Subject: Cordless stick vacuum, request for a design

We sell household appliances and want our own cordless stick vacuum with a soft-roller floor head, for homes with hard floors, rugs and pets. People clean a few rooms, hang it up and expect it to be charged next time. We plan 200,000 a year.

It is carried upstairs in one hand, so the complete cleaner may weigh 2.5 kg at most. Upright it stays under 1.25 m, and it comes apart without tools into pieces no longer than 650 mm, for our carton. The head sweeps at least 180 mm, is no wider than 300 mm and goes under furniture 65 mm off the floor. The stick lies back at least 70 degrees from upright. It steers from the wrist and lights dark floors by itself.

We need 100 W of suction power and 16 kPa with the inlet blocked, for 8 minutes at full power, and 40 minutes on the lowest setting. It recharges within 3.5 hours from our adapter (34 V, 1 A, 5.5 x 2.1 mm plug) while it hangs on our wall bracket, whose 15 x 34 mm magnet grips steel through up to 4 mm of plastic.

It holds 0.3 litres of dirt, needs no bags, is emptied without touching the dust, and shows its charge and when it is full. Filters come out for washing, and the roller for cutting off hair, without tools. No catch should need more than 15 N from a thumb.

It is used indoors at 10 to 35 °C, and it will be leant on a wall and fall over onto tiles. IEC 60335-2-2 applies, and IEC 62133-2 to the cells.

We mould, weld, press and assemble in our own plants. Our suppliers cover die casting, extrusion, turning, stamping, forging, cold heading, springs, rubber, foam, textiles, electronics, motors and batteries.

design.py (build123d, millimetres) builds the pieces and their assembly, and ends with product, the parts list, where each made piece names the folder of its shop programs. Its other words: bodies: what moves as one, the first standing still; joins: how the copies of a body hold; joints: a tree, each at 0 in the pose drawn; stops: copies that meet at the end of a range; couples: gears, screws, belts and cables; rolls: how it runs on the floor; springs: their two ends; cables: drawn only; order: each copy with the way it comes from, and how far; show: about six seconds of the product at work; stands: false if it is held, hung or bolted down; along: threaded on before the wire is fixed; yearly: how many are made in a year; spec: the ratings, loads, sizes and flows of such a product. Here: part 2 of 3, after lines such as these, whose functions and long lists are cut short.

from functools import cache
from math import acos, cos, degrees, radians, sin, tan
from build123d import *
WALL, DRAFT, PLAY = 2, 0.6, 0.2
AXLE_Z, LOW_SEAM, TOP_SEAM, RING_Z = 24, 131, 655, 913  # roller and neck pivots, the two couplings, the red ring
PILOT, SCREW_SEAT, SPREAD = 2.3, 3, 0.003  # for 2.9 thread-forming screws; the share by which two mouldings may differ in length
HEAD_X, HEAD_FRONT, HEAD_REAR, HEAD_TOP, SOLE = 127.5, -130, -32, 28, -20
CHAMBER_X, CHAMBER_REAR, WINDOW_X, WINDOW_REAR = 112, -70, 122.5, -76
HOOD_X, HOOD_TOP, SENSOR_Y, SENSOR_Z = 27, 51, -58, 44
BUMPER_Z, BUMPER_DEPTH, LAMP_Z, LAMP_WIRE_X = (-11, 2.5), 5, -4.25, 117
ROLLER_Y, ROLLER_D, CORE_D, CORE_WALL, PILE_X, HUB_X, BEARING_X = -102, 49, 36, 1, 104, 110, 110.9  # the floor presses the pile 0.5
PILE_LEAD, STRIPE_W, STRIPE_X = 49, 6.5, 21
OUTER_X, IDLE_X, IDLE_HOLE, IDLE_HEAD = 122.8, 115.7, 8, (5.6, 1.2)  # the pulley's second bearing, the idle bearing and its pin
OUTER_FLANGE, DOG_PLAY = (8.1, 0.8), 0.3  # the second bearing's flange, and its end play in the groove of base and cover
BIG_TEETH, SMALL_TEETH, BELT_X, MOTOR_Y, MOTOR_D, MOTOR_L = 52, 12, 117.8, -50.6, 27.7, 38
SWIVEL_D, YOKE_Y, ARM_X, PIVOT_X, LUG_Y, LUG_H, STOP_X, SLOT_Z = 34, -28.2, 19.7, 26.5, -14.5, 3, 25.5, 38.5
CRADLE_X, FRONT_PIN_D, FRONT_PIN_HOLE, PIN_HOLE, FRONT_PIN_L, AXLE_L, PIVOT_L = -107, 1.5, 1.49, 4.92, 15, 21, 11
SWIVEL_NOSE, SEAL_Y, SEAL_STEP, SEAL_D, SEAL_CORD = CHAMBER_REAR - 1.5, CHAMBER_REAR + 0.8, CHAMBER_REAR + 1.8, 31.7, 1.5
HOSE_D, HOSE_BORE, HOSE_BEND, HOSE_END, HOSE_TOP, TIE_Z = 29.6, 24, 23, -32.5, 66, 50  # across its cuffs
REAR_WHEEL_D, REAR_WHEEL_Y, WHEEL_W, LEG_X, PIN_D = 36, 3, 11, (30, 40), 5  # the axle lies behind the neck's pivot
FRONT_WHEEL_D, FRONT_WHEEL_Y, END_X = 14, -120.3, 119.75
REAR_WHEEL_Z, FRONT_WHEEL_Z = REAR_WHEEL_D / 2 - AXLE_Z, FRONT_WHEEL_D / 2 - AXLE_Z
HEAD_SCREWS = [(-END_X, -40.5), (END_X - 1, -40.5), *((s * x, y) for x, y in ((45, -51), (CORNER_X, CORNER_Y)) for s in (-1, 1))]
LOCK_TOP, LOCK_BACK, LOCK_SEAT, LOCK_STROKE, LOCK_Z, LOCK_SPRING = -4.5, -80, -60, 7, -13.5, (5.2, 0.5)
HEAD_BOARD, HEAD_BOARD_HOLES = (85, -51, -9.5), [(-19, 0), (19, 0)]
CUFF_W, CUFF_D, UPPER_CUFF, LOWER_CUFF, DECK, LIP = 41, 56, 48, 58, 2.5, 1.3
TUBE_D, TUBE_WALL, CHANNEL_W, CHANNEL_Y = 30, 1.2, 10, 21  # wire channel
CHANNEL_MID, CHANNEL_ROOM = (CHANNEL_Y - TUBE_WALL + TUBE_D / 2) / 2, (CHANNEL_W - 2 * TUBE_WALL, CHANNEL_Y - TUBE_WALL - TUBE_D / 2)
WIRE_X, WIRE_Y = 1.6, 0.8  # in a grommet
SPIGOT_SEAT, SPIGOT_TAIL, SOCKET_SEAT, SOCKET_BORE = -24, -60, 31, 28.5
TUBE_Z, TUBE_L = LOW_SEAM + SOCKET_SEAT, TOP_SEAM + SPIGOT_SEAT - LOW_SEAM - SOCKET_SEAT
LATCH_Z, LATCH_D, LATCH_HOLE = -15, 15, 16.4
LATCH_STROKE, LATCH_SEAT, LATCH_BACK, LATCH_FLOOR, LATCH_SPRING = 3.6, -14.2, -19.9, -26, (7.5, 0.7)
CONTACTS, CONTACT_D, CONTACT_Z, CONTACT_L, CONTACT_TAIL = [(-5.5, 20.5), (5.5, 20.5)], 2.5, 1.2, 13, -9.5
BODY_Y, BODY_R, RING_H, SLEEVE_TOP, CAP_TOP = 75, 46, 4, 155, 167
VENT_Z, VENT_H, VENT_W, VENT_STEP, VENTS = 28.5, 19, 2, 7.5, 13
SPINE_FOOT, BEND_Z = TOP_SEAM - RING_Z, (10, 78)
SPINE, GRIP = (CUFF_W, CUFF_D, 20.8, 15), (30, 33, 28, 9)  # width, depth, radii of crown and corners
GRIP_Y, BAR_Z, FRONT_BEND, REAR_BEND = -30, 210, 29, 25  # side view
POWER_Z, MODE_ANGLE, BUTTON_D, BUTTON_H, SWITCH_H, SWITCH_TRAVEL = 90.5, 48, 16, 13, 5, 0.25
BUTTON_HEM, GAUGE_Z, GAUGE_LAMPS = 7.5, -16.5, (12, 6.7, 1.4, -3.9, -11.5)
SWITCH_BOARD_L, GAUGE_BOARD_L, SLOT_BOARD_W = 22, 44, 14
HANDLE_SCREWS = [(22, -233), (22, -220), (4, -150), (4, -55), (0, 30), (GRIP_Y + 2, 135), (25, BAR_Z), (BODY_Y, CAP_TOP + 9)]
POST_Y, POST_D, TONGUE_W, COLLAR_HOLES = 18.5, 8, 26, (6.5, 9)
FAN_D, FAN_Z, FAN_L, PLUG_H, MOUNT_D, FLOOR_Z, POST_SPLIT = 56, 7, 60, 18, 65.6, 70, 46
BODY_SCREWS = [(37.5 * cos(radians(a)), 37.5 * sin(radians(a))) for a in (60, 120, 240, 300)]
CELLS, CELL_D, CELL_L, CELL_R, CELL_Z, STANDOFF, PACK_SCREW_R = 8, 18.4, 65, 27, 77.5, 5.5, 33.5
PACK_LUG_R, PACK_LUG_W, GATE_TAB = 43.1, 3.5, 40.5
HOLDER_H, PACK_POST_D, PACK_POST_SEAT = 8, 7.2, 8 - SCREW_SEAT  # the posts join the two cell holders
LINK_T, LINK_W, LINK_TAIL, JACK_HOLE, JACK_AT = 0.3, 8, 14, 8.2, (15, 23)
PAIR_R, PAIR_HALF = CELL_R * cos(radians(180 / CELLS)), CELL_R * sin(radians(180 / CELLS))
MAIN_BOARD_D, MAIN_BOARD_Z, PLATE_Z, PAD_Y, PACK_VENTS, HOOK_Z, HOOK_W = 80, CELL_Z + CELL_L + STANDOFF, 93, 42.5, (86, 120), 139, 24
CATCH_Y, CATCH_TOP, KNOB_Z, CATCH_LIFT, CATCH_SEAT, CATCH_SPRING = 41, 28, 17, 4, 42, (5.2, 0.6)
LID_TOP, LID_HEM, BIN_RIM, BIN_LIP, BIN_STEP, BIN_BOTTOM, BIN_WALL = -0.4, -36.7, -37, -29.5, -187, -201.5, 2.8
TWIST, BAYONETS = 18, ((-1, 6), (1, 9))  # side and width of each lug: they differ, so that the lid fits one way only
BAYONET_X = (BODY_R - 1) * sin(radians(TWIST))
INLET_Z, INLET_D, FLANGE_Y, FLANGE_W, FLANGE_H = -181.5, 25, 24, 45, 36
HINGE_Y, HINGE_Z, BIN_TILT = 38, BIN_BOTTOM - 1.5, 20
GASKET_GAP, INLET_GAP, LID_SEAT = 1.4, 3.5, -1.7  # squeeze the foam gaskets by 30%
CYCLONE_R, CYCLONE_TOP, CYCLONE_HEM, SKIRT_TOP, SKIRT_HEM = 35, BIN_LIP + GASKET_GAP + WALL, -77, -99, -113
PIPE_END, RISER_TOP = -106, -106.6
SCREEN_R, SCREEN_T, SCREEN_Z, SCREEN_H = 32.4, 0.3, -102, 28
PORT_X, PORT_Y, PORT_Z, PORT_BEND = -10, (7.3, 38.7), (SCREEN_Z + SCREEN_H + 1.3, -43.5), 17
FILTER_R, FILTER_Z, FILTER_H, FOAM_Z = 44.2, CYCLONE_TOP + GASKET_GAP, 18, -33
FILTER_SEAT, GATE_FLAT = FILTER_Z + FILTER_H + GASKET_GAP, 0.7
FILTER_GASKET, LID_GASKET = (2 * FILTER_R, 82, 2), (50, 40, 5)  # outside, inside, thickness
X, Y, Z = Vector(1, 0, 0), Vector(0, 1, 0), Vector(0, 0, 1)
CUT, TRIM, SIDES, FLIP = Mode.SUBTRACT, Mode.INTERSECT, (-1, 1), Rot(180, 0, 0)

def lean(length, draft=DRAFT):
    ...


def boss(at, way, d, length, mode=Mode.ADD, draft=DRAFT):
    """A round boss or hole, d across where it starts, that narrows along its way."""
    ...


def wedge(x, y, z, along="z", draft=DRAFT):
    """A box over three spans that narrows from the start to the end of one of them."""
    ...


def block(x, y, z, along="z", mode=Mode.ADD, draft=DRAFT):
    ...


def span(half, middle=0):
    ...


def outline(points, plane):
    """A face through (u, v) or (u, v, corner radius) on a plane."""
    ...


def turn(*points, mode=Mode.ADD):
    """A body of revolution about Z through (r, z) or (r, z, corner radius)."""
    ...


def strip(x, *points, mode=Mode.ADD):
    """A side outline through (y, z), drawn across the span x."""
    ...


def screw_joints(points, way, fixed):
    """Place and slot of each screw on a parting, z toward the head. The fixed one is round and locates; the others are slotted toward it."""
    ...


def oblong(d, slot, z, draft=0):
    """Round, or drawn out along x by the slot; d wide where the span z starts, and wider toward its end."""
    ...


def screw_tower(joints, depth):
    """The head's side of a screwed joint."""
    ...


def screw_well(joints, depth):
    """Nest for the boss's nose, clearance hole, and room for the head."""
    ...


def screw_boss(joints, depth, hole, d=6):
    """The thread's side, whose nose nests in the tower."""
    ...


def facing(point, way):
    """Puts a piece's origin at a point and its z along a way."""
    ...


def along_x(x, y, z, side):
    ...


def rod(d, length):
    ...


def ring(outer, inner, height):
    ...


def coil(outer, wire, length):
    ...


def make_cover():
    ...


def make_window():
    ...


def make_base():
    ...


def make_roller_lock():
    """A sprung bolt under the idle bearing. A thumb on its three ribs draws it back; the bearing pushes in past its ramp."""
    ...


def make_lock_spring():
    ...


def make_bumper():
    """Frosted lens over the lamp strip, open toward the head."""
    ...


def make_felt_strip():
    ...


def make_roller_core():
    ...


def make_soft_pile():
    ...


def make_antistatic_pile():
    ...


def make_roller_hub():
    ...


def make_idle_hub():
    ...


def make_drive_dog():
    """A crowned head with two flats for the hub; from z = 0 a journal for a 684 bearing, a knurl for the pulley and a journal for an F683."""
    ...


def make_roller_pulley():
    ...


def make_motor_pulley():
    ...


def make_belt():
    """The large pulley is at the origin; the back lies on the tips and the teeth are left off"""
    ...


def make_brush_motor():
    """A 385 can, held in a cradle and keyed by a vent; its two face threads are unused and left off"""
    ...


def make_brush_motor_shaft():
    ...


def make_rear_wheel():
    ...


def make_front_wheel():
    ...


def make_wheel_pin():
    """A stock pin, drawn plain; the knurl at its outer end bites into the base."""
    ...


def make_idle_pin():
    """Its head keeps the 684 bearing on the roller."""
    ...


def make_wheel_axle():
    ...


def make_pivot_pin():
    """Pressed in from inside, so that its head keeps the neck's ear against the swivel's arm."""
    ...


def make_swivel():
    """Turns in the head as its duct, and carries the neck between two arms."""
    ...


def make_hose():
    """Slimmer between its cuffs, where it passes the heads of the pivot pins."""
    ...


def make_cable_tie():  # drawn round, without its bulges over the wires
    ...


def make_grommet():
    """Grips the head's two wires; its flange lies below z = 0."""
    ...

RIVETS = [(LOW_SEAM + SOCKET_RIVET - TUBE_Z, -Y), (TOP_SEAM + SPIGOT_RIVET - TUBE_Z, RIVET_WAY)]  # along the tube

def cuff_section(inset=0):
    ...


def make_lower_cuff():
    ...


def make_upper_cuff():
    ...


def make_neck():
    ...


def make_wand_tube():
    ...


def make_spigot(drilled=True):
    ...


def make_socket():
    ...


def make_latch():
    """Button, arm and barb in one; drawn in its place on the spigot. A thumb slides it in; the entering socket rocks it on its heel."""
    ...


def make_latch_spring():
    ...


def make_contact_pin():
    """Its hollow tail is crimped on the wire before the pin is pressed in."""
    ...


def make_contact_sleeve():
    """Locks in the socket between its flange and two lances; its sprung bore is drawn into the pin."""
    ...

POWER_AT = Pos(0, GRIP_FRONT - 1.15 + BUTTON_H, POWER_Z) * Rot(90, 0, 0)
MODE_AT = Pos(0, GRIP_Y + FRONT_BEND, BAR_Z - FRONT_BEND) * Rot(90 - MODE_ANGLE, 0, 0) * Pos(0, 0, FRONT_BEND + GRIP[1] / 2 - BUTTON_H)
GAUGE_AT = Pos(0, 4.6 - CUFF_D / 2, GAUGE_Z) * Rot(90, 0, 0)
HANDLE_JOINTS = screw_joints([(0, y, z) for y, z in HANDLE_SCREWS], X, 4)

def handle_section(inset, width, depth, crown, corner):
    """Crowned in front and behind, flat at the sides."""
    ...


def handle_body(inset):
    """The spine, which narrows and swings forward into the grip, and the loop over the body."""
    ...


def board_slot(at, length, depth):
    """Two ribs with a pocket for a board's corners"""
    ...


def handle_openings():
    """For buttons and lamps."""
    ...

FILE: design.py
@cache
def handle_half():
    """What the two shells share, drawn for the right one."""
    with BuildPart() as ribs:
        add([wedge((0, 22), (-30, 12), span(0.6, z), "x", -DRAFT) for z in (-100, -75)])
        boss((0, 0, SPINE_FOOT), Z, 32.4, -SPINE_FOOT, CUT, 0)
        add(wedge((0, 22), (-30, 2.5), span(0.8, INLET_Z - 4), "x", -DRAFT) - Pos(0, 0, INLET_Z - 7) * rod(30.9, 6))  # takes the wand's leverage, far above the foot
        add(wedge((0, 22), (7, 30), span(0.8, HINGE_Z - 2), "x", -DRAFT) - Pos(0, 0, HINGE_Z - 5) * rod(31.4, 6))  # backs the elbow and the bin's foot
        add([wedge((0, 22), (POST_Y - 8, 30), span(0.8, z), "x", -DRAFT) for z in (-1, RING_H + 1)])
        boss((0, POST_Y, -3), Z, POST_D + PLAY, 10, CUT, 0)
        add([board_slot(POWER_AT, SWITCH_BOARD_L, (-4, 2.5)), board_slot(MODE_AT, SWITCH_BOARD_L, (-4, 2.5)), board_slot(GAUGE_AT, GAUGE_BOARD_L, (-11, 4))])
        add(GAUGE_AT * wedge((0, 6), span(GAUGE_BOARD_L / 2), (2, 4), "x", -DRAFT))  # flat behind the lamp holes
        add(handle_body(1), mode=TRIM)
    with BuildPart() as p:
        add(handle_body(0))
        with Locations(POWER_AT):
            boss((0, 0, BUTTON_H - 0.5), -Z, BUTTON_D + 4, 4, draft=-3)  # bezel
        add(handle_body(WALL), mode=CUT)
        split(bisect_by=Plane.YZ)
        add(ribs.part)
        block((0, 9), (25, HINGE_Y + 1.5 / sin(radians(BIN_TILT))), (HINGE_Z - 4, HINGE_Z), "x")  # the bin's foot and its gusset
        strip((0, 1.5), (27, HINGE_Z - 3), (HINGE_Y + 3, HINGE_Z - 3), (27, HINGE_Z - 18))
        extrude(Pos(0, 0, SPINE_FOOT + 1.1) * cuff_section(LIP - 0.05), DECK - 1, mode=CUT)
        add(handle_openings(), mode=CUT)
    return p.part

def make_right_shell():
    with BuildPart() as towers:
        screw_tower(HANDLE_JOINTS, CUFF_W / 2)
        add(handle_body(1), mode=TRIM)
    with BuildPart() as p:
        add([handle_half(), towers.part])
        screw_well(HANDLE_JOINTS, CUFF_W / 2 + 1)
    return p.part


def make_left_shell():
    with BuildPart() as bosses:
        screw_boss(HANDLE_JOINTS[:2], CUFF_W / 2, 11, 8.6)
        screw_boss(HANDLE_JOINTS[2:], CUFF_W / 2, CUFF_W / 2)
        add(handle_body(1), mode=TRIM)
    with BuildPart() as p:
        add([handle_half().mirror(Plane.YZ), bosses.part])
    return p.part


def make_button():
    """z = 0 is the top of the switch board."""
    r, top = BUTTON_D / 2, BUTTON_H
    with BuildPart() as p:
        turn((0, SWITCH_H), (1.4, SWITCH_H), (1.5, top - 1.6), (r - 1.4, top - 1.6), (r - 1.3, BUTTON_HEM), (r, BUTTON_HEM), (r - 0.06, top, 0.6), (0, top))
        for s in SIDES:
            block(span(2), (s * (r - 1), s * (r + 2)), (BUTTON_HEM, 9.2), draft=0)  # keep it in, 0.4 clear of the wall
    return p.part


def make_switch():  # 6 x 6 x 5 tactile switch
    with BuildPart() as p:
        block(span(3), span(3), (0, 3.5), draft=0)
        boss((0, 0, 1), Z, 3.6, 3, CUT, 0)
    return p.part


def make_switch_plunger():
    with BuildPart() as p:
        boss((0, 0, SWITCH_H), -Z, 3.5, SWITCH_H - 1 - SWITCH_TRAVEL, draft=0)
    return p.part


ELBOW_FOOT, ELBOW_TOP = SPINE_FOOT + SOCKET_SEAT - INLET_Z, INLET_D / 2 + 2


def elbow_bore():
    with BuildPart() as p:
        turn((0, ELBOW_FOOT), (13.82, ELBOW_FOOT), (13.15, ELBOW_TOP, 8), (0, ELBOW_TOP))
    return p.part


def make_elbow():
    with BuildPart() as flange:
        block((0, FLANGE_W / 2), (FLANGE_Y - 2.4, FLANGE_Y + 1), span(FLANGE_H / 2), "x")
        fillet(flange.edges().filter_by(Axis.Y).group_by(Axis.X)[-1], 4)
        split(bisect_by=Plane.XZ.offset(-FLANGE_Y))  # flat for the gasket
        mirror(about=Plane.YZ)
    with BuildPart() as p:
        turn((0, ELBOW_FOOT), (15.8, ELBOW_FOOT), (15.2, ELBOW_TOP + WALL, 10), (0, ELBOW_TOP + WALL + 0.1))
        boss((0, 0, 0), Y, INLET_D + 4, FLANGE_Y - 1, draft=0)
        add(flange.part)
        add(elbow_bore(), mode=CUT)
        boss((0, FLANGE_Y, 0), -Y, INLET_D, FLANGE_Y, CUT)
    return p.part


def make_inlet_gasket():
    with BuildPart() as p:
        with BuildSketch():
            RectangleRounded(FLANGE_W, FLANGE_H, 4)
            Circle(INLET_D / 2, mode=CUT)
        extrude(amount=5)
    return p.part


# Body
BODY_JOINTS = screw_joints([(x, y, POST_SPLIT) for x, y in BODY_SCREWS], -Z, 3)


def make_bulkhead():
    """Its rim is the red ring."""
    post = POST_Y - BODY_Y
    with BuildPart() as p:
        turn((16, 1.8), (BODY_R - WALL, 1.8), (BODY_R - WALL, 0), (BODY_R, 0), (BODY_R - 0.05, RING_H), (16, RING_H))
        with GridLocations(5.8, 0, 5, 1):
            block(span(0.8), span(16.8), (1.8, RING_H + 2))  # finger guard, with slots of 4.2
        block(span(TONGUE_W / 2), (post - 5.5, 3 - BODY_R), (0, RING_H))  # tongue and post for the spine
        turn((0, 0), (BODY_R - WALL, 0), (BODY_R - WALL, 1.8), (0, 1.8), mode=CUT)
        boss((0, post, 0), Z, POST_D, RING_H + 3)
        boss((0, post, 0), -Z, POST_D, 3)
        boss((0, post, -3), Z, 4, RING_H + 6, CUT)
        block(span(7.2), (CATCH_Y - 3.7, CATCH_Y + 1.5), (RING_H, CATCH_TOP - 2))  # guides the catch
        block(span(5.15), (CATCH_Y - 1.65, CATCH_Y + 1.65), (0, CATCH_TOP), mode=CUT, draft=-DRAFT)
        screw_tower(BODY_JOINTS, POST_SPLIT - RING_H)
        screw_well(BODY_JOINTS, POST_SPLIT)
    return p.part


def sleeve_rooms():
    """Motor room and battery room, each drafted from its own end."""
    bore = BODY_R - 1.8
    with BuildPart() as p:
        boss((0, 0, RING_H), Z, 2 * bore, FLOOR_Z - RING_H)
        boss((0, 0, SLEEVE_TOP), -Z, 2 * bore, SLEEVE_TOP - FLOOR_Z - WALL)
    return p.part


def make_sleeve():
    with BuildPart() as p:
        boss((0, 0, RING_H), Z, 2 * BODY_R, SLEEVE_TOP - RING_H, draft=0)
        add(sleeve_rooms(), mode=CUT)
        screw_boss(BODY_JOINTS, FLOOR_Z - POST_SPLIT, FLOOR_Z - POST_SPLIT, 8.6)  # deck and fittings
        boss((0, 0, FLOOR_Z), Z, 20, WALL, CUT, 0)
        with PolarLocations(PACK_SCREW_R, 4):
            boss((0, 0, FLOOR_Z), Z, 3.2, WALL, CUT, 0)
        block(span(8.5), (PAD_Y, 44.9), (FLOOR_Z + WALL, PLATE_Z + 18))  # flat for the parking plate
        with BuildSketch(Plane.XZ), Locations([(0, z) for z in PACK_VENTS]), GridLocations(31, 5, 2, 4):  # room air for the cells, which the deck walls off from the exhaust
            SlotOverall(11, 2.5)
        extrude(amount=-BODY_R, mode=CUT)
        block(span(1.8), (CATCH_Y - 2.5, 44.5), (CATCH_SEAT, FLOOR_Z), draft=-DRAFT)  # seats the catch's spring, above the slot for its knob
        boss((0, CATCH_Y, CATCH_SEAT), -Z, 3.4, 3)
        with BuildSketch(Plane.XZ.offset(-BODY_R)):
            with Locations((0, KNOB_Z + CATCH_LIFT / 2)):
                SlotOverall(9 + CATCH_LIFT, 9.1, rotation=90)
        extrude(amount=4, mode=CUT)
        add([wedge(span(HOOK_W / 2 + PLAY), (s * 41.5, s * 47), (HOOK_Z - 3.5, HOOK_Z + 0.1), "y", -DRAFT) for s in SIDES], mode=CUT)  # for the cap's hooks
        with BuildSketch(Plane.YZ):
            with Locations([(BODY_R * sin(radians(VENT_STEP * (k - VENTS // 2))), VENT_Z) for k in range(VENTS)]):
                SlotOverall(VENT_H, VENT_W, rotation=90)
        extrude(amount=BODY_R, both=True, mode=CUT)
    return p.part


def collar_holes():
    """For the left shell's boss and the right shell's tower."""
    place, slot = HANDLE_JOINTS[-1]
    return [Pos(0, -BODY_Y) * place * oblong(d, drawn, (s * 9, s * 15)) for s, d, drawn in zip(SIDES, COLLAR_HOLES, (0, slot))]


def make_cap():
    inner, hook = BODY_R - 3.7, BODY_R - WALL
    with BuildPart() as hooks:
        turn((inner, SLEEVE_TOP), (inner + 0.25, HOOK_Z - 3), (hook - 0.1, HOOK_Z - 3), (hook + 0.85, HOOK_Z - 0.6), (hook + 0.85, HOOK_Z), (hook, HOOK_Z), (hook + 0.1, SLEEVE_TOP))
        block(span(HOOK_W / 2), span(50), (HOOK_Z - 3, SLEEVE_TOP - 4), mode=TRIM, draft=0)
    with BuildPart() as p:
        turn((0, CAP_TOP), (BODY_R - lean(CAP_TOP - SLEEVE_TOP), CAP_TOP, 10), (BODY_R, SLEEVE_TOP + 0.4), (BODY_R - 0.4, SLEEVE_TOP), (hook + 0.1, SLEEVE_TOP),
             (hook + 0.05, SLEEVE_TOP - 4), (inner + 0.05, SLEEVE_TOP - 4), (inner - 0.1, CAP_TOP - WALL, 6.5), (0, CAP_TOP - WALL))
        add(hooks.part)
        extrude(Pos(0, 0, CAP_TOP) * handle_section(WALL + 0.1, *GRIP), 16, Z, taper=DRAFT)  # collar for the handle
        extrude(Pos(0, 0, CAP_TOP - WALL) * handle_section(2 * WALL, *GRIP), 18, Z, taper=DRAFT, mode=CUT)
        add(collar_holes(), mode=CUT)
        boss((*JACK_AT, CAP_TOP), -Z, JACK_HOLE, WALL, CUT, 0)  # for the charge socket, clear of the wall when parked
    return p.part


def make_suction_motor():
    r = FAN_D / 2
    with BuildPart() as p:
        turn((13, 0), (r, 0), (r, FAN_L), (0, FAN_L), (0, 50), (2.05, 50), (2.05, 20), (16, 20), (16, 48), (r - WALL, 48), (r - WALL, 10), (13, WALL))
        with PolarLocations(r, 8):
            block(span(4), span(5), (30, 46), mode=CUT, draft=0)
        block(span(5.7), span(2.7), (FAN_L, FAN_L + PLUG_H), draft=0)  # MR30 socket, drawn as one with the plug of the board's lead
    return p.part

def make_impeller():
    with BuildPart() as p:
        turn((0, 5), (4, 5), (9, 14), (21, 17), (21, 19.8), (2, 19.8), (2, 49.8), (0, 49.8))
        with PolarLocations(0, 9):
            strip(span(0.4), (3, 6), (12, 6), (21, 12), (20, 18), (3, 18))
    return p.part


def make_motor_mount():
    """Stretched over the motor, whose end squeezes the narrow bead by 0.7 and seals on it."""
    grip, bead = FAN_D / 2 - 0.6, FAN_Z - RING_H + 0.7
    with BuildPart() as p:
        turn((20, 0), (29.2, 0), (MOUNT_D / 2, 3.6), (MOUNT_D / 2, 10), (grip, 10), (grip, 1.8), (25, 1.8), (24.6, bead), (23.4, bead), (23, 1.8), (20, 1.8))
    return p.part


def make_silencer():
    """Wraps the impeller's shroud, short of the motor's outlets."""
    return ring(FAN_D + 8, FAN_D, 22)


def make_bin_catch():
    with BuildPart() as p:
        strip(span(5), (-1.5, -3.4), (-0.6, -3.4), (1.5, 0), (1.5, CATCH_TOP), (-1.5, CATCH_TOP))
        block(span(1.2), span(1.5), (CATCH_TOP, CATCH_TOP + 4), draft=0)
        boss((0, 1.5, KNOB_Z), Y, 9, 5.5)
        boss((0, -1.5, KNOB_Z), Y, 5, 6.5, CUT)
    return p.part


def make_catch_spring():
    return coil(*CATCH_SPRING, CATCH_SEAT - CATCH_TOP)


def make_cell_holder():  # for 18650 cells, whose ends lie at z = 0
    with BuildPart() as p:
        turn((16.2, -1.5), (37.9, -1.5), (37.8, HOLDER_H), (16.3, HOLDER_H))
        with PolarLocations(0, CELLS, 180 / CELLS):  # centre the pack, and bear on the sleeve when the cleaner falls over
            block((37, PACK_LUG_R), span(PACK_LUG_W / 2), (-1.5, HOLDER_H))
        block((37, GATE_TAB), span(2), (-1.5, 0.5))  # brings the gate out level with the lugs, where it is trimmed
        with PolarLocations(PACK_SCREW_R, 4):
            boss((0, 0, -1.5), -Z, 6.3, STANDOFF - 1.5, draft=2)
        with PolarLocations(PACK_SCREW_R, CELLS):
            boss((0, 0, -1.5), -Z, PILOT - 0.05, STANDOFF, CUT, -1)
            boss((0, 0, -1.5), Z, PILOT - 0.05, 10, CUT, -1)
        with PolarLocations(CELL_R, CELLS, 180 / CELLS):
            boss((0, 0, 0), Z, CELL_D + 0.05, HOLDER_H, CUT, -DRAFT)
        add(link_windows(), mode=CUT)
        with PolarLocations(PACK_SCREW_R, 2):  # posts to the other holder, with a screw hole in each end
            boss((0, 0, -1.5), Z, PACK_POST_D, CELL_L - HOLDER_H + 1.5)
            boss((0, 0, -1.5), Z, PILOT - 0.05, 5, CUT)
            boss((0, 0, CELL_L - HOLDER_H), -Z, PILOT - 0.05, 8, CUT)
        with PolarLocations(PACK_SCREW_R, 2, 45):  # the other holder's posts are screwed on here
            boss((0, 0, PACK_POST_SEAT), Z, 3.2, SCREW_SEAT + 1, CUT, 0)
            boss((0, 0, PACK_POST_SEAT), -Z, 6, PACK_POST_SEAT + 2, CUT, -DRAFT)
    return p.part


def link_windows():
    with BuildPart() as p:
        with BuildSketch(Plane.XY.offset(-1.5)):
            with PolarLocations(0, 4, 45):
                add(link_outline(0.5))
        extrude(amount=1.7)
    return p.part


def link_outline(grow=0):
    """Joins two cells; its tail, toward the pack's middle, takes a sense wire."""
    with BuildSketch() as s:
        with Locations((PAIR_R, 0)):
            SlotCenterToCenter(2 * PAIR_HALF, LINK_W + 2 * grow, rotation=90)
        with Locations((PAIR_R - LINK_TAIL / 2, 0)):
            Rectangle(LINK_TAIL, 4 + 2 * grow)
        fillet(s.vertices().filter_by(lambda v: abs(v.Y) < 3), 1)
    return s.face()


def make_cell_link():
    with BuildPart() as p:
        extrude(link_outline(), LINK_T)
    return p.part


def make_end_tab():
    with BuildPart() as p:
        with BuildSketch():
            SlotOverall(12, LINK_W)
        extrude(amount=LINK_T)
    return p.part


def make_parking_plate():
    with BuildPart() as p:
        with BuildSketch():
            RectangleRounded(15, 34, 2)
        extrude(amount=1.5)
    return p.part


# Bin
def bin_body(inset):
    r = BODY_R - 0.3 - inset
    with BuildPart() as p:
        turn((0, BIN_LIP), (r, BIN_LIP), (r - lean(BIN_LIP - BIN_BOTTOM), BIN_BOTTOM + inset, 7 - inset), (0, BIN_BOTTOM + inset))
    return p.part

def bayonet_lugs(inner, z, way):
    """Two square lugs for the lid's slots, a twist to one side of their entries."""
    with BuildPart() as p:
        add([wedge(span(width / 2, way * side * BAYONET_X), (0, side * 50), (z, z + WALL), draft=0) for side, width in BAYONETS])
        turn((inner, z), (BODY_R - 0.3, z), (BODY_R - 0.3, z + WALL), (inner, z + WALL), mode=TRIM)
    return p.part


def make_bin():
    lip, step = BODY_R - 1.55, BODY_R - 0.3 - lean(BIN_LIP - BIN_STEP)
    with BuildPart() as p:
        add(bin_body(0))
        turn((lip, BIN_RIM), (50, BIN_RIM), (50, BIN_LIP), (lip - 0.07, BIN_LIP), mode=CUT)
        turn((step - 0.6, BIN_STEP), (50, BIN_STEP), (50, BIN_BOTTOM), (step - 0.8, BIN_BOTTOM), mode=CUT)
        add(bayonet_lugs(lip - 0.5, BIN_LIP - WALL, -1))
        nozzle = (0, FLANGE_Y + INLET_GAP - BODY_Y, INLET_Z)
        boss(nozzle, Y, INLET_D + 4, 8.6, draft=-DRAFT)
        add(bin_body(BIN_WALL), mode=CUT)
        boss(nozzle, Y, INLET_D, 10, CUT)
        with BuildSketch(Plane.YZ):  # pivot rib
            with Locations((HINGE_Y - BODY_Y, HINGE_Z + 0.5)):
                SlotCenterToCenter(1, 3, rotation=90)
                with Locations((0, 1)):
                    Rectangle(3, 2)
        extrude(amount=7, both=True)
    return p.part


def riser_body(inset):
    """A bell under the pipe, and a tunnel from it to the bin's inlet"""
    floor, half = BIN_BOTTOM + BIN_WALL, INLET_D / 2 + 2.7 - inset
    with BuildPart() as tunnel:
        block(span(half), (-50, -5), (floor, INLET_Z + half))
        fillet(tunnel.edges().filter_by(Axis.Y).group_by(Axis.Z)[-1], half - 1)
    with BuildPart() as p:
        turn((0, floor), (31 - inset, floor), (30.5 - inset, -177 - inset / 2, 22 - inset), (15.55 - inset, -161 - inset / 2, 8 + inset), (14.9 - inset, RISER_TOP), (0, RISER_TOP))
        add(tunnel.part)
    return p.part


def make_riser():
    with BuildPart() as p:
        add(riser_body(0))
        add(riser_body(WALL), mode=CUT)
        add(bin_body(BIN_WALL + 0.1).moved(Pos(0, 0, -0.2)), mode=TRIM)
    return p.part


def cyclone_port():
    """Leaves the pipe toward the rear and bends until it runs along the bin's wall."""
    with BuildPart() as p:
        block((70, PORT_X), PORT_Y, (PORT_Z[0], 0), "x")
        fillet(p.edges().group_by(Axis.X)[0].sort_by(Axis.Y)[-1], PORT_BEND)
        block(span(80), span(50), (CYCLONE_TOP - WALL, 1), mode=CUT, draft=0)
        block((-20, 80), (0, CYCLONE_R - 0.3), (PORT_Z[1] - 0.7, 5), "x", CUT)
    return p.part


def make_cyclone():
    r, under, floor = CYCLONE_R, CYCLONE_TOP - WALL, SCREEN_Z + SCREEN_H
    left, near, far = PORT_X - WALL - 0.3, PORT_Y[0] - 1.5, PORT_Y[1] + 1.7
    port_walls = lambda end, z: outline([(left, near), (end, near), (end, far), (left, far, PORT_BEND + WALL)], Plane.XY.offset(z))
    with BuildPart() as duct:
        extrude(port_walls(40, floor), PORT_Z[1] + 1.5 - floor, Z, taper=DRAFT)
        boss((0, 0, under), -Z, 2 * r - WALL, 50, TRIM)
    with BuildPart() as scoop:  # carries the port's outer wall and floor on to the bin
        extrude(port_walls(PORT_X + PORT_BEND + 1, under), under - floor, -Z, taper=DRAFT)
        boss((0, 0, under), -Z, 2 * r - WALL, 50, CUT)
    with BuildPart() as p:
        turn((r - 2, CYCLONE_TOP), (FILTER_R, CYCLONE_TOP), (FILTER_R, under), (r, under), (r - 0.5, CYCLONE_HEM), (r - 2.5, CYCLONE_HEM), (r - 2.5, floor))
        turn((0, FOAM_Z), (14.55, FOAM_Z, 2), (15, floor), (14.7, SCREEN_Z), (14.1, SCREEN_Z), (14.1, PIPE_END), (0, PIPE_END))
        add(Pos(0, 0, under - 3) * ring(FILTER_GASKET[1], FILTER_GASKET[1] - 3, 3))  # centres the bin's gasket and backs it against the suction
        add([duct.part, scoop.part, bayonet_lugs(FILTER_R - 1, under, 1)])
        boss((0, 0, RISER_TOP), Z, 25.8, FOAM_Z - WALL - RISER_TOP, CUT)
        add(cyclone_port(), mode=CUT)
        block((-50, GATE_FLAT - FILTER_R), span(10), (under, CYCLONE_TOP), mode=CUT, draft=0)  # a flat that keeps the gate's stub off the lid
    return p.part


def make_screen():
    """Woven mesh with openings of 0.3, drawn solid"""
    return ring(2 * SCREEN_R, 2 * (SCREEN_R - SCREEN_T), SCREEN_H)


def make_skirt():
    r, seat, under = CYCLONE_R, SCREEN_R + 0.1, SCREEN_Z - WALL
    with BuildPart() as p:
        turn((14.2, SCREEN_Z), (seat, SCREEN_Z), (seat + 0.05, SKIRT_TOP), (r - 0.5, SKIRT_TOP), (r, SKIRT_HEM), (r - 1.8, SKIRT_HEM), (r - 2.3, under),
             (17.1, under), (17, SKIRT_HEM), (15.9, SKIRT_HEM), (15.15, SKIRT_HEM + 2), (15.05, PIPE_END), (14.2, PIPE_END))
        with PolarLocations(0, 8):  # back the mesh
            block((SCREEN_R - 4.5, SCREEN_R - 0.9), span(1), (SCREEN_Z, SCREEN_Z + SCREEN_H - 0.5))
    return p.part


def make_foam_filter():
    with BuildPart() as p:
        Cylinder(CYCLONE_R - WALL, 10, align=(Align.CENTER, Align.CENTER, Align.MIN))
    return p.part


def make_filter():
    """The porous pleats are drawn solid"""
    zigzag = [(y, 1.5 + (FILTER_H - 5) * (k % 2)) for k, y in enumerate(range(-42, 43, 3))]
    with BuildPart() as p:
        strip(span(FILTER_R), *zigzag, *[(y, z + 2) for y, z in zigzag[::-1]])
        boss((0, 0, 0), Z, 2 * FILTER_R - 5, FILTER_H, TRIM, 0)
        add(ring(2 * FILTER_R, 2 * FILTER_R - 7, FILTER_H))
    return p.part


def make_filter_gasket():
    return ring(*FILTER_GASKET)


def make_lid_gasket():
    return ring(*LID_GASKET)


def lid_slot(side, width):
    """One entry with two branches, the lower for the bin and the upper for the separator, so that opening the bin turns the separator tight.
    Each has a ramp that draws the gaskets up, a pip, and a square seat."""
    entry, near, far = width / 2 + 0.8, BAYONET_X - width / 2 - PLAY, BAYONET_X + width / 2 + 0.1
    branch = lambda s, z: [(s * u, z + v) for u, v in ((entry, -1.1), (near - 0.8, 0.25), (near - 0.3, 0.25), (near, 0), (far, 0), (far, WALL + 0.5))]
    low, high = branch(-side, BIN_LIP - WALL), branch(side, CYCLONE_TOP - WALL)
    points = [(-side * entry, BIN_RIM - 1), *low, (-side * entry, low[-1][1]), (-side * entry, high[-1][1]), *high[::-1], (side * entry, BIN_RIM - 1)]
    return Solid.extrude(outline(points, Plane.XZ.offset(-side * 38)), Y * side * 35)


def make_lid():
    r, under, seat = BODY_R, LID_TOP - WALL, FILTER_SEAT
    with BuildPart() as p:
        turn((19, LID_SEAT), (25.4, LID_SEAT), (26.7, LID_TOP), (r - 0.35, LID_TOP, 0.8), (r, LID_HEM), (r - 1.4, LID_HEM), (r - 1.73, seat), (r - 4.2, seat), (r - 4.25, under),
             (27.5, under), (26.2, LID_SEAT - WALL), (19, LID_SEAT - WALL))
        block(span(7.4), (CATCH_Y - 3.7, r - 3), (under, seat))  # notch for the catch
        block(span(5.4), (CATCH_Y - 1.7, 50), (LID_TOP, -3.8), mode=CUT)
        add([lid_slot(*lug) for lug in BAYONETS], mode=CUT)
    return p.part


# Bare boards; the main board also carries the 2 A fuse for the head's wires
def board(shape, screws=(), leads=(), thickness=1.6):
    with BuildPart() as p:
        with BuildSketch():
            add(shape)
            for places, d in ((screws, 3.2), (leads, LEAD_HOLE)):
                for place in places:
                    add(Pos(place) * Circle(d / 2, mode=Mode.PRIVATE), mode=CUT)
        extrude(amount=thickness)
    return p.part


MAIN_BOARD_HOLES = [(PACK_SCREW_R * cos(radians(a)), PACK_SCREW_R * sin(radians(a))) for a in range(45, 360, 90)]
HEAD_BOARD_SIZE, LAMP_BOARD_SIZE, LEAD_HOLE = (48, 28), (242, 9), 1.8


def make_main_board():
    return board(Circle(MAIN_BOARD_D / 2), MAIN_BOARD_HOLES, PACK_PADS + FAN_PADS)


def make_switch_board():
    return board(Rectangle(SLOT_BOARD_W, SWITCH_BOARD_L))


def make_gauge_board():
    return board(Rectangle(SLOT_BOARD_W, GAUGE_BOARD_L))


def make_head_board():
    return board(Rectangle(*HEAD_BOARD_SIZE), HEAD_BOARD_HOLES)


def make_lamp_board():
    return board(Rectangle(*LAMP_BOARD_SIZE), thickness=1)


# Standard parts
def make_screw(length=9.5):
    with BuildPart() as p:
        turn((0, 2.4), (1.8, 2.4), (2.75, 1.4), (2.75, 0), (1.45, 0), (1.45, 2.3 - length), (0.3, -length), (0, -length))
    return p.part


def make_flanged_ring():  # outer ring of an F683 bearing
    d, thickness = OUTER_FLANGE
    with BuildPart() as p:
        turn((2.18, 0), (3.5, 0), (3.5, 3 - thickness), (d / 2, 3 - thickness), (d / 2, 3), (2.18, 3))
    return p.part


def make_rivet():
    with BuildPart() as p:
        turn((0, 1.8), (2.6, 1.8, 1.7), (2.6, 0), (1.5, 0), (1.5, -3.6), (2.6, -3.6), (2.6, -5.4, 1.7), (0, -5.4))
    return p.part


def make_cell():  # its shrink sleeve is left off
    with BuildPart() as p:
        turn((0, 0), (CELL_D / 2, 0, 0.5), (CELL_D / 2, CELL_L - 1.2, 0.5), (3.3, CELL_L - 1.2), (3.3, CELL_L), (0, CELL_L))
    return p.part


def make_charge_socket():  # for a 5.5 x 2.1 plug
    with BuildPart() as p:
        turn((2.8, 2), (5, 2), (5, 0), (4, 0), (4, -8), (3.25, -8), (3.25, -13), (0, -13), (0, 0), (1, 0), (1, -7), (2.8, -7))
    return p.part


def make_socket_nut():
    with BuildPart() as p:
        with BuildSketch():
            RegularPolygon(6.5, 6, major_radius=False)
            Circle(4, mode=CUT)
        extrude(amount=4)
    return p.part


def make_light_sensor():
    with BuildPart() as p:
        turn((0, 0), (1.9, 0), (1.9, 1), (1.5, 1), (1.5, 5.2, 1.4), (0, 5.2))
        block(span(1.5), span(0.25), (0, -4), draft=0)
    return p.part


HEAD, HANDLE, BODY = Pos(0, 0, AXLE_Z), Pos(0, 0, RING_Z), Pos(0, BODY_Y, RING_Z)
SEAMS = [Pos(0, 0, LOW_SEAM), Pos(0, 0, TOP_SEAM)]
BUTTONS = [HANDLE * POWER_AT, HANDLE * MODE_AT]
PACK_TOP = CELL_Z + CELL_L
HOLDER_AT = [Pos(0, 0, CELL_Z), Pos(0, 0, PACK_TOP) * Rot(0, 0, 45) * FLIP]
CELL_AT = [Rot(0, 0, 270 + 360 / CELLS * (k + 0.5)) * Pos(CELL_R, 0, 0) for k in range(CELLS)]
LINK_AT = [Rot(0, 0, 315 + 45 * k) * Pos(0, 0, PACK_TOP if k % 2 else CELL_Z - LINK_T) for k in range(CELLS - 1)]
LAMP_AT = Pos(0, HEAD_FRONT, LAMP_Z) * Rot(90, 0, 0)
UNDER_BOARD = Pos(0, 0, -1.6)

# Wire pads of the boards
PACK_PADS, FAN_PADS, SPEED_PAD = [(-3.9, -25), (3.9, -25)], [(-3.9, -3), (3.9, -3)], (0, 2.5)
SENSE_PADS = [(7.62 - 2.54 * k, 6.5) for k in range(CELLS - 1)]
NTC_PADS, CHARGE_PADS = [(-1.27, 11), (1.27, 11)], [(7, 11), (9, 11)]
HARNESS_PADS = [(2 * k - 11, 17) for k in range(12)]  # head +, mode, gauge, power, head -
SWITCH_PADS, GAUGE_PADS = [(-1.27, -7), (1.27, -7)], [(2 * (k % 3) - 2, 18.6 - 2 * (k // 3)) for k in range(6)]
HEAD_PADS, LAMP_PADS = [(2.54 * k - 8.89, -10.5) for k in range(8)], [(LAMP_WIRE_X, -0.2), (LAMP_WIRE_X, 2.34)]  # supply, motor, sensor, lamps


def at(place, *point):
    return (place * Pos(*point)).position


def wire(body, d, colour, *points):
    """A wire through points; a (body, point) pair lies on another body."""
    stops = [p if isinstance(p[0] if isinstance(p, tuple) else 0, str) else (body, p) for p in points]
    spots = [Vector(p) for _, p in stops]
    steps = [(b - a).normalized() for a, b in zip(spots, spots[1:])]
    ways = [steps[0], *((a + b).normalized() for a, b in zip(steps, steps[1:])), steps[-1]]
    return {"d": d, "finish": colour + " rubber", "through": [[b, list(p), list(w)] for (b, _), p, w in zip(stops, spots, ways)]}

def wiring():
    under, over, cables = MAIN_BOARD_Z, MAIN_BOARD_Z + 1.6, []
    body = lambda d, colour, *points: cables.append(wire("hand unit", d, colour, *(at(BODY, *p) for p in points)))
    for colour, pack in zip(("red", "black"), PACK_PADS):
        body(2.4, colour, (*pack, PACK_TOP + LINK_T), (*pack, under))
    # The fan's lead is plugged in outside the sleeve; its slack then coils in the pack's middle. The thin wire carries only the speed signal
    for d, colour, x, start, pad in ((2.4, "red", -3.5, 180, FAN_PADS[0]), (2.4, "black", 3.5, 300, FAN_PADS[1]), (1, "yellow", 0, 60, SPEED_PAD)):
        slack = [(8 * cos(radians(start + 90 * k)), 8 * sin(radians(start + 90 * k)), 96 + 4 * k) for k in range(10)]
        body(d, colour, (x, 0, FAN_Z + FAN_L + PLUG_H), (x, 0, FAN_Z + FAN_L + PLUG_H + 3), *slack, (*pad, under - 5), (*pad, under))
    for link, pad in zip(LINK_AT, SENSE_PADS):
        body(0.8, "white", tuple(at(link, PAIR_R - 12.5, 0, LINK_T)), tuple(at(link, PAIR_R - 13, 0, 2)), (*pad, under - 2), (*pad, under))
    for k, s in enumerate(SIDES):
        jack, plug = (JACK_AT[0] + 1.5 * s, JACK_AT[1]), CHARGE_PADS[k]
        body(1.2, ("red", "black")[k], (*jack, CAP_TOP - 13), (jack[0] + 1, jack[1] - 3, CAP_TOP - 14.5), (26 + s, 8, 156), (22 + s, -14 - s, 159), (12 + s, -4, 161), (*plug, over + 11), (*plug, over + 6))
        body(0.6, "blue", (6.3 + 0.5 * s, 15.2, 113), (*NTC_PADS[k], 130), (*NTC_PADS[k], under))

    bar = [(BODY_Y + 8, CAP_TOP - 1), (BODY_Y + 8, 185), (BODY_Y - 4, 205), (BODY_Y - 25, BAR_Z + 2), (25, BAR_Z - 8), (0, BAR_Z - 8)]
    grip = [*bar, (-15, 196), (GRIP_Y + 8, 181), (GRIP_Y + 9.5, 135), (GRIP_Y + 9, 100)]
    spine = [*grip, (GRIP_Y + 9, 75), (-12, 30), (-10, 10)]

    def harness(k, colour, route, *end):
        x, y = HARNESS_PADS[k]
        cables.append(wire("hand unit", 1, colour, at(BODY, x, y, over + 6), at(BODY, x * 0.9, y - 1.5, over + 10), *(at(HANDLE, x / 2, *p) for p in route), *end))

    for first, place, route in ((1, BUTTONS[1], bar), (9, BUTTONS[0], grip)):
        for k, pad in enumerate(SWITCH_PADS):
            harness(first + k, "grey", route, at(place, *pad, -7), at(place, *pad, -1.6))
    for k, pad in enumerate(GAUGE_PADS):
        harness(3 + k, "white", spine, at(HANDLE * GAUGE_AT, *pad, -13), at(HANDLE * GAUGE_AT, *pad, -1.6))

    head_pad = lambda k: [at(HEAD * Pos(HEAD_BOARD), *HEAD_PADS[k], z) for z in (9, 1.6)]
    for k, (s, colour, (x, y)) in enumerate(zip(SIDES, ("red", "black"), CONTACTS)):
        past_elbow = [(16.5 * s, -2, -152), (17.1 * s, 4, -165), (17.1 * s, 4.7, -185), (17.1 * s, 4.7, -204), (12.5 * s, 13, -216), (12 * s, 14, -227), (10 * s, 15.2, -237), (x, y, -241)]
        harness(11 * k, colour, [*spine, (-8, -55), (-6, -105), (-6, -135)], *(at(HANDLE, *p) for p in past_elbow), at(SEAMS[1], x, y, CONTACT_Z + CONTACT_L))
        channel = [(WIRE_X * s, CHANNEL_MID + WIRE_Y, TUBE_Z + z) for z in (TUBE_L + 3, TUBE_L - 5, 5, -3)]
        cables.append(wire("wand", 1.4, colour, at(SEAMS[1], x, y, CONTACT_TAIL), at(SEAMS[1], x, y, -13), *channel, at(SEAMS[0], x, y, 18), at(SEAMS[0], x, y, CONTACT_Z + CONTACT_L)))
        # Each is a 1 mm wire in a PTFE sleeve, drawn as one.
        # Under the tie and along the outside of the hose's bend, in the free corner beside each ear; reclining only slackens it. Then a loop for steering
        bend = [(11.5 * s, (HOSE_BEND + 11) * cos(radians(a)) - HOSE_BEND, HOSE_BEND - (HOSE_BEND + 11) * sin(radians(a))) for a in (0, 25, 50)]
        in_neck = [at(SEAMS[0], x, y, CONTACT_TAIL), *(at(HEAD, *p) for p in ((x, y, 92), (10 * s, 13, 62), (10.6 * s, 10.6, TIE_Z + 1), (11.5 * s, 11, 42), *bend))]
        on_swivel = [at(HEAD, *p) for p in ((13 * s, -13, -9), (18.3 * s, -21, -3), (16 * s, -25, 10))]
        loop = [(17 * s, -27, 24), (12 * s, -25, 38), *((WIRE_X * s, v, SLOT_Z - WIRE_Y) for v in (-27, -31, -39))]
        in_head = [at(HEAD, *p) for p in (*loop, (14, -47 + s, 26), (30, -58 + s, 12), (55, -60 + s, 4))]
        cables.append(wire("head", 1.4, colour, *(("neck", p) for p in in_neck), *(("swivel", p) for p in on_swivel), *in_head, *head_pad(k)))
        over_duct = [(-60, MOTOR_Y + 9 * s, 2), (-45, -60 + s, 6), (-20, -62 + s, 17), (0, -63 + s, 20), (20, -63 + s, 17), (50, -63 + s, 6)]
        cables.append(wire("head", 1.2, colour, *(at(HEAD, *p) for p in ((MOTOR_L + 4 - CHAMBER_X, MOTOR_Y + 9 * s, 0), *over_duct)), *head_pad(2 + k)))
        cables.append(wire("head", 0.8, "blue", *(at(HEAD, *p) for p in ((1.2 * s, SENSOR_Y, SENSOR_Z - 4), (4 + s, SENSOR_Y, 30), (24, -60, 19 + s), (55, -61, 12 + s))), *head_pad(4 + k)))
        end_room = [(LAMP_WIRE_X, -124, -2.5 + s), (122, -115, 5 + s), (123.3, -108, 8 + s), (123.3, -94, 8 + s), (123.3, -76, 8 + s), (119, -66, 8 + s), (112, -62, 7 + s)]
        cables.append(wire("head", 0.8, colour, at(HEAD * LAMP_AT, *LAMP_PADS[k], 0), *(at(HEAD, *p) for p in end_room), *head_pad(6 + k)))
    return cables


if __name__ == "__main__":
    screw, mount, holder, cell, link, tab = make_screw(), make_motor_mount(), make_cell_holder(), make_cell(), make_cell_link(), make_end_tab()
    gasket, spigot, socket, latch = make_filter_gasket(), make_spigot(), make_socket(), make_latch()
    pin, sleeve, grommet = make_contact_pin(), make_contact_sleeve(), make_grommet()
    roller = HEAD * along_x(-PILE_X, ROLLER_Y, 0, 1) * Rot(0, 0, 270 - 360 * (PILE_X + STRIPE_X) / PILE_LEAD)
    motor = HEAD * along_x(CHAMBER_X, MOTOR_Y, 0, -1) * Rot(0, 0, 180)
    assembly = Compound(children=[
        HEAD * make_base(),  # Base-1
        HEAD * make_cover(),  # Cover-1
        HEAD * make_window(),  # Window-1
        HEAD * Pos(END_X, 0, 0) * make_roller_lock(),  # Roller lock-1
        HEAD * facing((END_X, LOCK_BACK, LOCK_Z), Y) * make_lock_spring(),  # Lock spring-1
        HEAD * Pos(0, HEAD_FRONT, 0) * make_bumper(),  # Bumper-1
        HEAD * LAMP_AT * make_lamp_board(),  # Lamp board-1

        HEAD * Pos(HEAD_BOARD) * make_head_board(),  # Head board-1
        HEAD * Pos(0, SENSOR_Y, SENSOR_Z) * make_light_sensor(),  # Light sensor-1
        Pos(0, CHAMBER_REAR + 4, 0) * make_felt_strip(),  # Felt strip-1
        HEAD * along_x(WALL - HUB_X, ROLLER_Y, 0, 1) * make_roller_core(),  # Roller core-1
        roller * make_soft_pile(),  # Soft pile-1
        roller * make_antistatic_pile(),  # Antistatic pile-1
        HEAD * along_x(-HUB_X, ROLLER_Y, 0, 1) * make_roller_hub(),  # Roller hub-1
        HEAD * along_x(-HUB_X, ROLLER_Y, 0, -1) * make_idle_hub(),  # Idle hub-1
        HEAD * along_x(BEARING_X, ROLLER_Y, 0, -1) * make_drive_dog(),  # Drive dog-1
        HEAD * along_x(IDLE_X + 4, ROLLER_Y, 0, 1) * make_idle_pin(),  # Idle pin-1
        *[HEAD * along_x(x, ROLLER_Y, 0, s) * ring(5.6, 4, 4) for x, s in zip((BEARING_X, IDLE_X), SIDES)],  # Bearing inner ring
        *[HEAD * along_x(x, ROLLER_Y, 0, s) * ring(9, 5.66, 4) for x, s in zip((BEARING_X, IDLE_X), SIDES)],  # Bearing outer ring
        HEAD * along_x(OUTER_X, ROLLER_Y, 0, -1) * ring(4.3, 3, 3),  # Pulley bearing inner ring-1
        HEAD * along_x(OUTER_X, ROLLER_Y, 0, -1) * make_flanged_ring(),  # Pulley bearing outer ring-1
        HEAD * along_x(BELT_X - 0.5, ROLLER_Y, 0, -1) * make_roller_pulley(),  # Roller pulley-1
        HEAD * along_x(-BELT_X - 4.5, MOTOR_Y, 0, 1) * make_motor_pulley(),  # Motor pulley-1
        HEAD * Pos(-BELT_X - 4, ROLLER_Y, 0) * Plane.YZ.location * make_belt(),  # Belt-1
        motor * make_brush_motor(),  # Brush motor-1
        motor * make_brush_motor_shaft(),  # Brush motor shaft-1
        *[HEAD * along_x(LEG_X[1] + PLAY + WHEEL_W / 2, REAR_WHEEL_Y, REAR_WHEEL_Z, s) * make_rear_wheel() for s in SIDES],  # Rear wheel
        *[HEAD * along_x(LEG_X[1] + 2 * PLAY + WHEEL_W, REAR_WHEEL_Y, REAR_WHEEL_Z, s) * make_wheel_axle() for s in SIDES],  # Wheel axle
        *[HEAD * along_x(END_X, FRONT_WHEEL_Y, FRONT_WHEEL_Z, s) * make_front_wheel() for s in SIDES],  # Front wheel
        *[HEAD * along_x(END_X - FRONT_PIN_L / 2, FRONT_WHEEL_Y, FRONT_WHEEL_Z, s) * make_wheel_pin() for s in SIDES],  # Wheel pin
        *[HEAD * Pos(x, y, -SCREW_SEAT) * FLIP * screw for x, y in HEAD_SCREWS],  # Head screw
        *[HEAD * Pos(HEAD_BOARD) * Pos(x, y, 1.6) * screw for x, y in HEAD_BOARD_HOLES],  # Board screw
        HEAD * make_swivel(),  # Swivel-1
        HEAD * facing((0, SEAL_Y, 0), Y) * Solid.make_torus((SEAL_D + SEAL_CORD) / 2, SEAL_CORD / 2),  # Swivel seal-1
        HEAD * make_neck(),  # Neck-1
        HEAD * make_hose(),  # Hose-1
        HEAD * Pos(0, 0, TIE_Z) * make_cable_tie(),  # Cable tie-1
        HEAD * Pos(0, HEAD_REAR - WALL - lean(SLOT_Z), SLOT_Z) * Rot(-90, 0, 0) * grommet,  # Grommet-1
        *[HEAD * along_x(PIVOT_L - PIVOT_X, 0, 0, -s) * make_pivot_pin() for s in SIDES],  # Pivot pin

        *[seam * spigot for seam in SEAMS],  # Spigot
        *[seam * socket for seam in SEAMS],  # Socket
        *[seam * latch for seam in SEAMS],  # Latch
        *[seam * facing((0, LATCH_SEAT, LATCH_Z), -Y) * make_latch_spring() for seam in SEAMS],  # Latch spring
        *[seam * Pos(x, y) * pin for seam in SEAMS for x, y in CONTACTS],  # Contact pin
        *[seam * Pos(x, y, CONTACT_Z) * sleeve for seam in SEAMS for x, y in CONTACTS],  # Contact sleeve
        SEAMS[0] * make_lower_cuff(),  # Lower cuff-1
        SEAMS[1] * Rot(0, 180, 0) * make_upper_cuff(),  # Upper cuff-1
        Pos(0, 0, TUBE_Z) * make_wand_tube(),  # Wand tube-1
        Pos(0, CHANNEL_MID, TUBE_Z) * grommet,  # Grommet-2
        Pos(0, CHANNEL_MID, TUBE_Z + TUBE_L) * Rot(0, 180, 0) * grommet,  # Grommet-3
        *[facing(Z * (TUBE_Z + z) + way * TUBE_D / 2, way) * make_rivet() for z, way in RIVETS],  # Rivet

        HANDLE * make_left_shell(),  # Left shell-1
        HANDLE * make_right_shell(),  # Right shell-1
        *[HANDLE * along_x(SCREW_SEAT, y, z, 1) * screw for y, z in HANDLE_SCREWS],  # Handle screw
        *[place * make_button() for place in BUTTONS],  # Button
        *[place * make_switch() for place in BUTTONS],  # Switch
        *[place * make_switch_plunger() for place in BUTTONS],  # Switch plunger
        *[place * UNDER_BOARD * make_switch_board() for place in BUTTONS],  # Switch board
        HANDLE * GAUGE_AT * UNDER_BOARD * make_gauge_board(),  # Gauge board-1
        HANDLE * Pos(0, 0, INLET_Z) * make_elbow(),  # Elbow-1
        HANDLE * Pos(0, FLANGE_Y, INLET_Z) * Rot(-90, 0, 0) * make_inlet_gasket(),  # Inlet gasket-1

        BODY * make_sleeve(),  # Sleeve-1
        BODY * make_cap(),  # Cap-1
        BODY * make_bulkhead(),  # Bulkhead-1
        *[BODY * Pos(x, y, POST_SPLIT - SCREW_SEAT) * FLIP * screw for x, y in BODY_SCREWS],  # Body screw
        BODY * Pos(0, 0, FAN_Z) * make_suction_motor(),  # Suction motor-1
        BODY * Pos(0, 0, FAN_Z) * make_impeller(),  # Impeller-1
        *[BODY * place * mount for place in (Pos(0, 0, RING_H), Pos(0, 0, FLOOR_Z) * FLIP)],  # Motor mount
        BODY * Pos(0, 0, RING_H + 10) * make_silencer(),  # Silencer-1
        *[BODY * place * holder for place in HOLDER_AT],  # Cell holder
        *[BODY * place * (Pos(0, 0, CELL_Z) if k % 2 else Pos(0, 0, PACK_TOP) * FLIP) * cell for k, place in enumerate(CELL_AT)],  # Cell
        *[BODY * place * link for place in LINK_AT],  # Cell link
        *[BODY * Pos(s * (PAIR_HALF - 2), -PAIR_R, PACK_TOP) * tab for s in SIDES],  # End tab
        BODY * CELL_AT[3] * Pos(-CELL_D / 2 - 1.25, 0, 108) * rod(2.5, 5),  # Thermistor-1
        *[BODY * Rot(0, 0, a) * Pos(PACK_SCREW_R, 0, FLOOR_Z) * FLIP * screw for a in range(0, 360, 90)],  # Pack screw
        *[BODY * place * Rot(0, 0, a) * Pos(PACK_SCREW_R, 0, PACK_POST_SEAT) * FLIP * screw for place in HOLDER_AT for a in (45, 225)],  # Post screw
        BODY * Pos(0, 0, MAIN_BOARD_Z) * make_main_board(),  # Main board-1
        *[BODY * Pos(x, y, MAIN_BOARD_Z + 1.6) * screw for x, y in MAIN_BOARD_HOLES],  # Board screw
        BODY * Pos(*JACK_AT, CAP_TOP) * make_charge_socket(),  # Charge socket-1
        BODY * Pos(*JACK_AT, CAP_TOP - WALL) * FLIP * make_socket_nut(),  # Socket nut-1
        BODY * Pos(0, PAD_Y + lean(PLATE_Z - FLOOR_Z - WALL), PLATE_Z) * Rot(90 - DRAFT, 0, 0) * make_parking_plate(),  # Parking plate-1
        BODY * Pos(0, CATCH_Y, 0) * make_bin_catch(),  # Bin catch-1
        BODY * Pos(0, CATCH_Y, CATCH_TOP) * make_catch_spring(),  # Catch spring-1

        BODY * make_bin(),  # Bin-1
        BODY * make_riser(),  # Riser-1
        BODY * make_cyclone(),  # Cyclone-1
        BODY * Pos(0, 0, SCREEN_Z) * make_screen(),  # Screen-1
        BODY * make_skirt(),  # Skirt-1
        BODY * Pos(0, 0, FOAM_Z) * make_foam_filter(),  # Foam filter-1
        BODY * Pos(0, 0, FILTER_Z) * make_filter(),  # Pleated filter-1

        *[BODY * place * gasket for place in (Pos(0, 0, CYCLONE_TOP - WALL) * FLIP, Pos(0, 0, CYCLONE_TOP), Pos(0, 0, FILTER_SEAT) * FLIP)],  # Filter gasket
        BODY * make_lid(),  # Lid-1
        BODY * Pos(0, 0, LID_SEAT) * make_lid_gasket(),  # Lid gasket-1
    ])


def made(material, finish, *names):
    return {n: {"folder": n.lower().replace(" ", "_"), "material": material, "finish": finish} for n in names}


def bought(what, *names, **more):
    return {n: {"bought": what, **more} for n in names}


def copies(name, *numbers):
    return [f"{name}-{n}" for n in numbers]


def joined(how, first, *others):
    return [[first, other, how] for other in others]


def joint(name, kind, on, moves, point, axis, reach=None, **more):
    return {"name": name, "type": kind, "on": on, "moves": moves, "at": list(point), "axis": list(axis), **({"range": reach} if reach else {}), **more}


def put(names, way=None, travel=60, **more):
    return {"put": [names] if isinstance(names, str) else names, **({"from": list(way), "travel": travel} if way else {}), **more}


def group(name, *steps):
    return {"group": name, "steps": list(steps)}


def latch_steps(n):
    return [put(f"Latch spring-{n}", -Y), put(f"Latch-{n}", -Y)]


def bearing(name, n):
    return [f"{name} inner ring-{n}", f"{name} outer ring-{n}"]


def twisted(angle):
    return {"at": list(BODY.position), "axis": list(Z), "angle": angle}


def pressed(n):
    return {f"Latch-{n}": [0, LATCH_STROKE, 0]}


WHITE, GREY, ALL_CELLS = "#f4f4f4 plastic", "#b4b6b9 plastic", copies("Cell", *range(1, CELLS + 1))
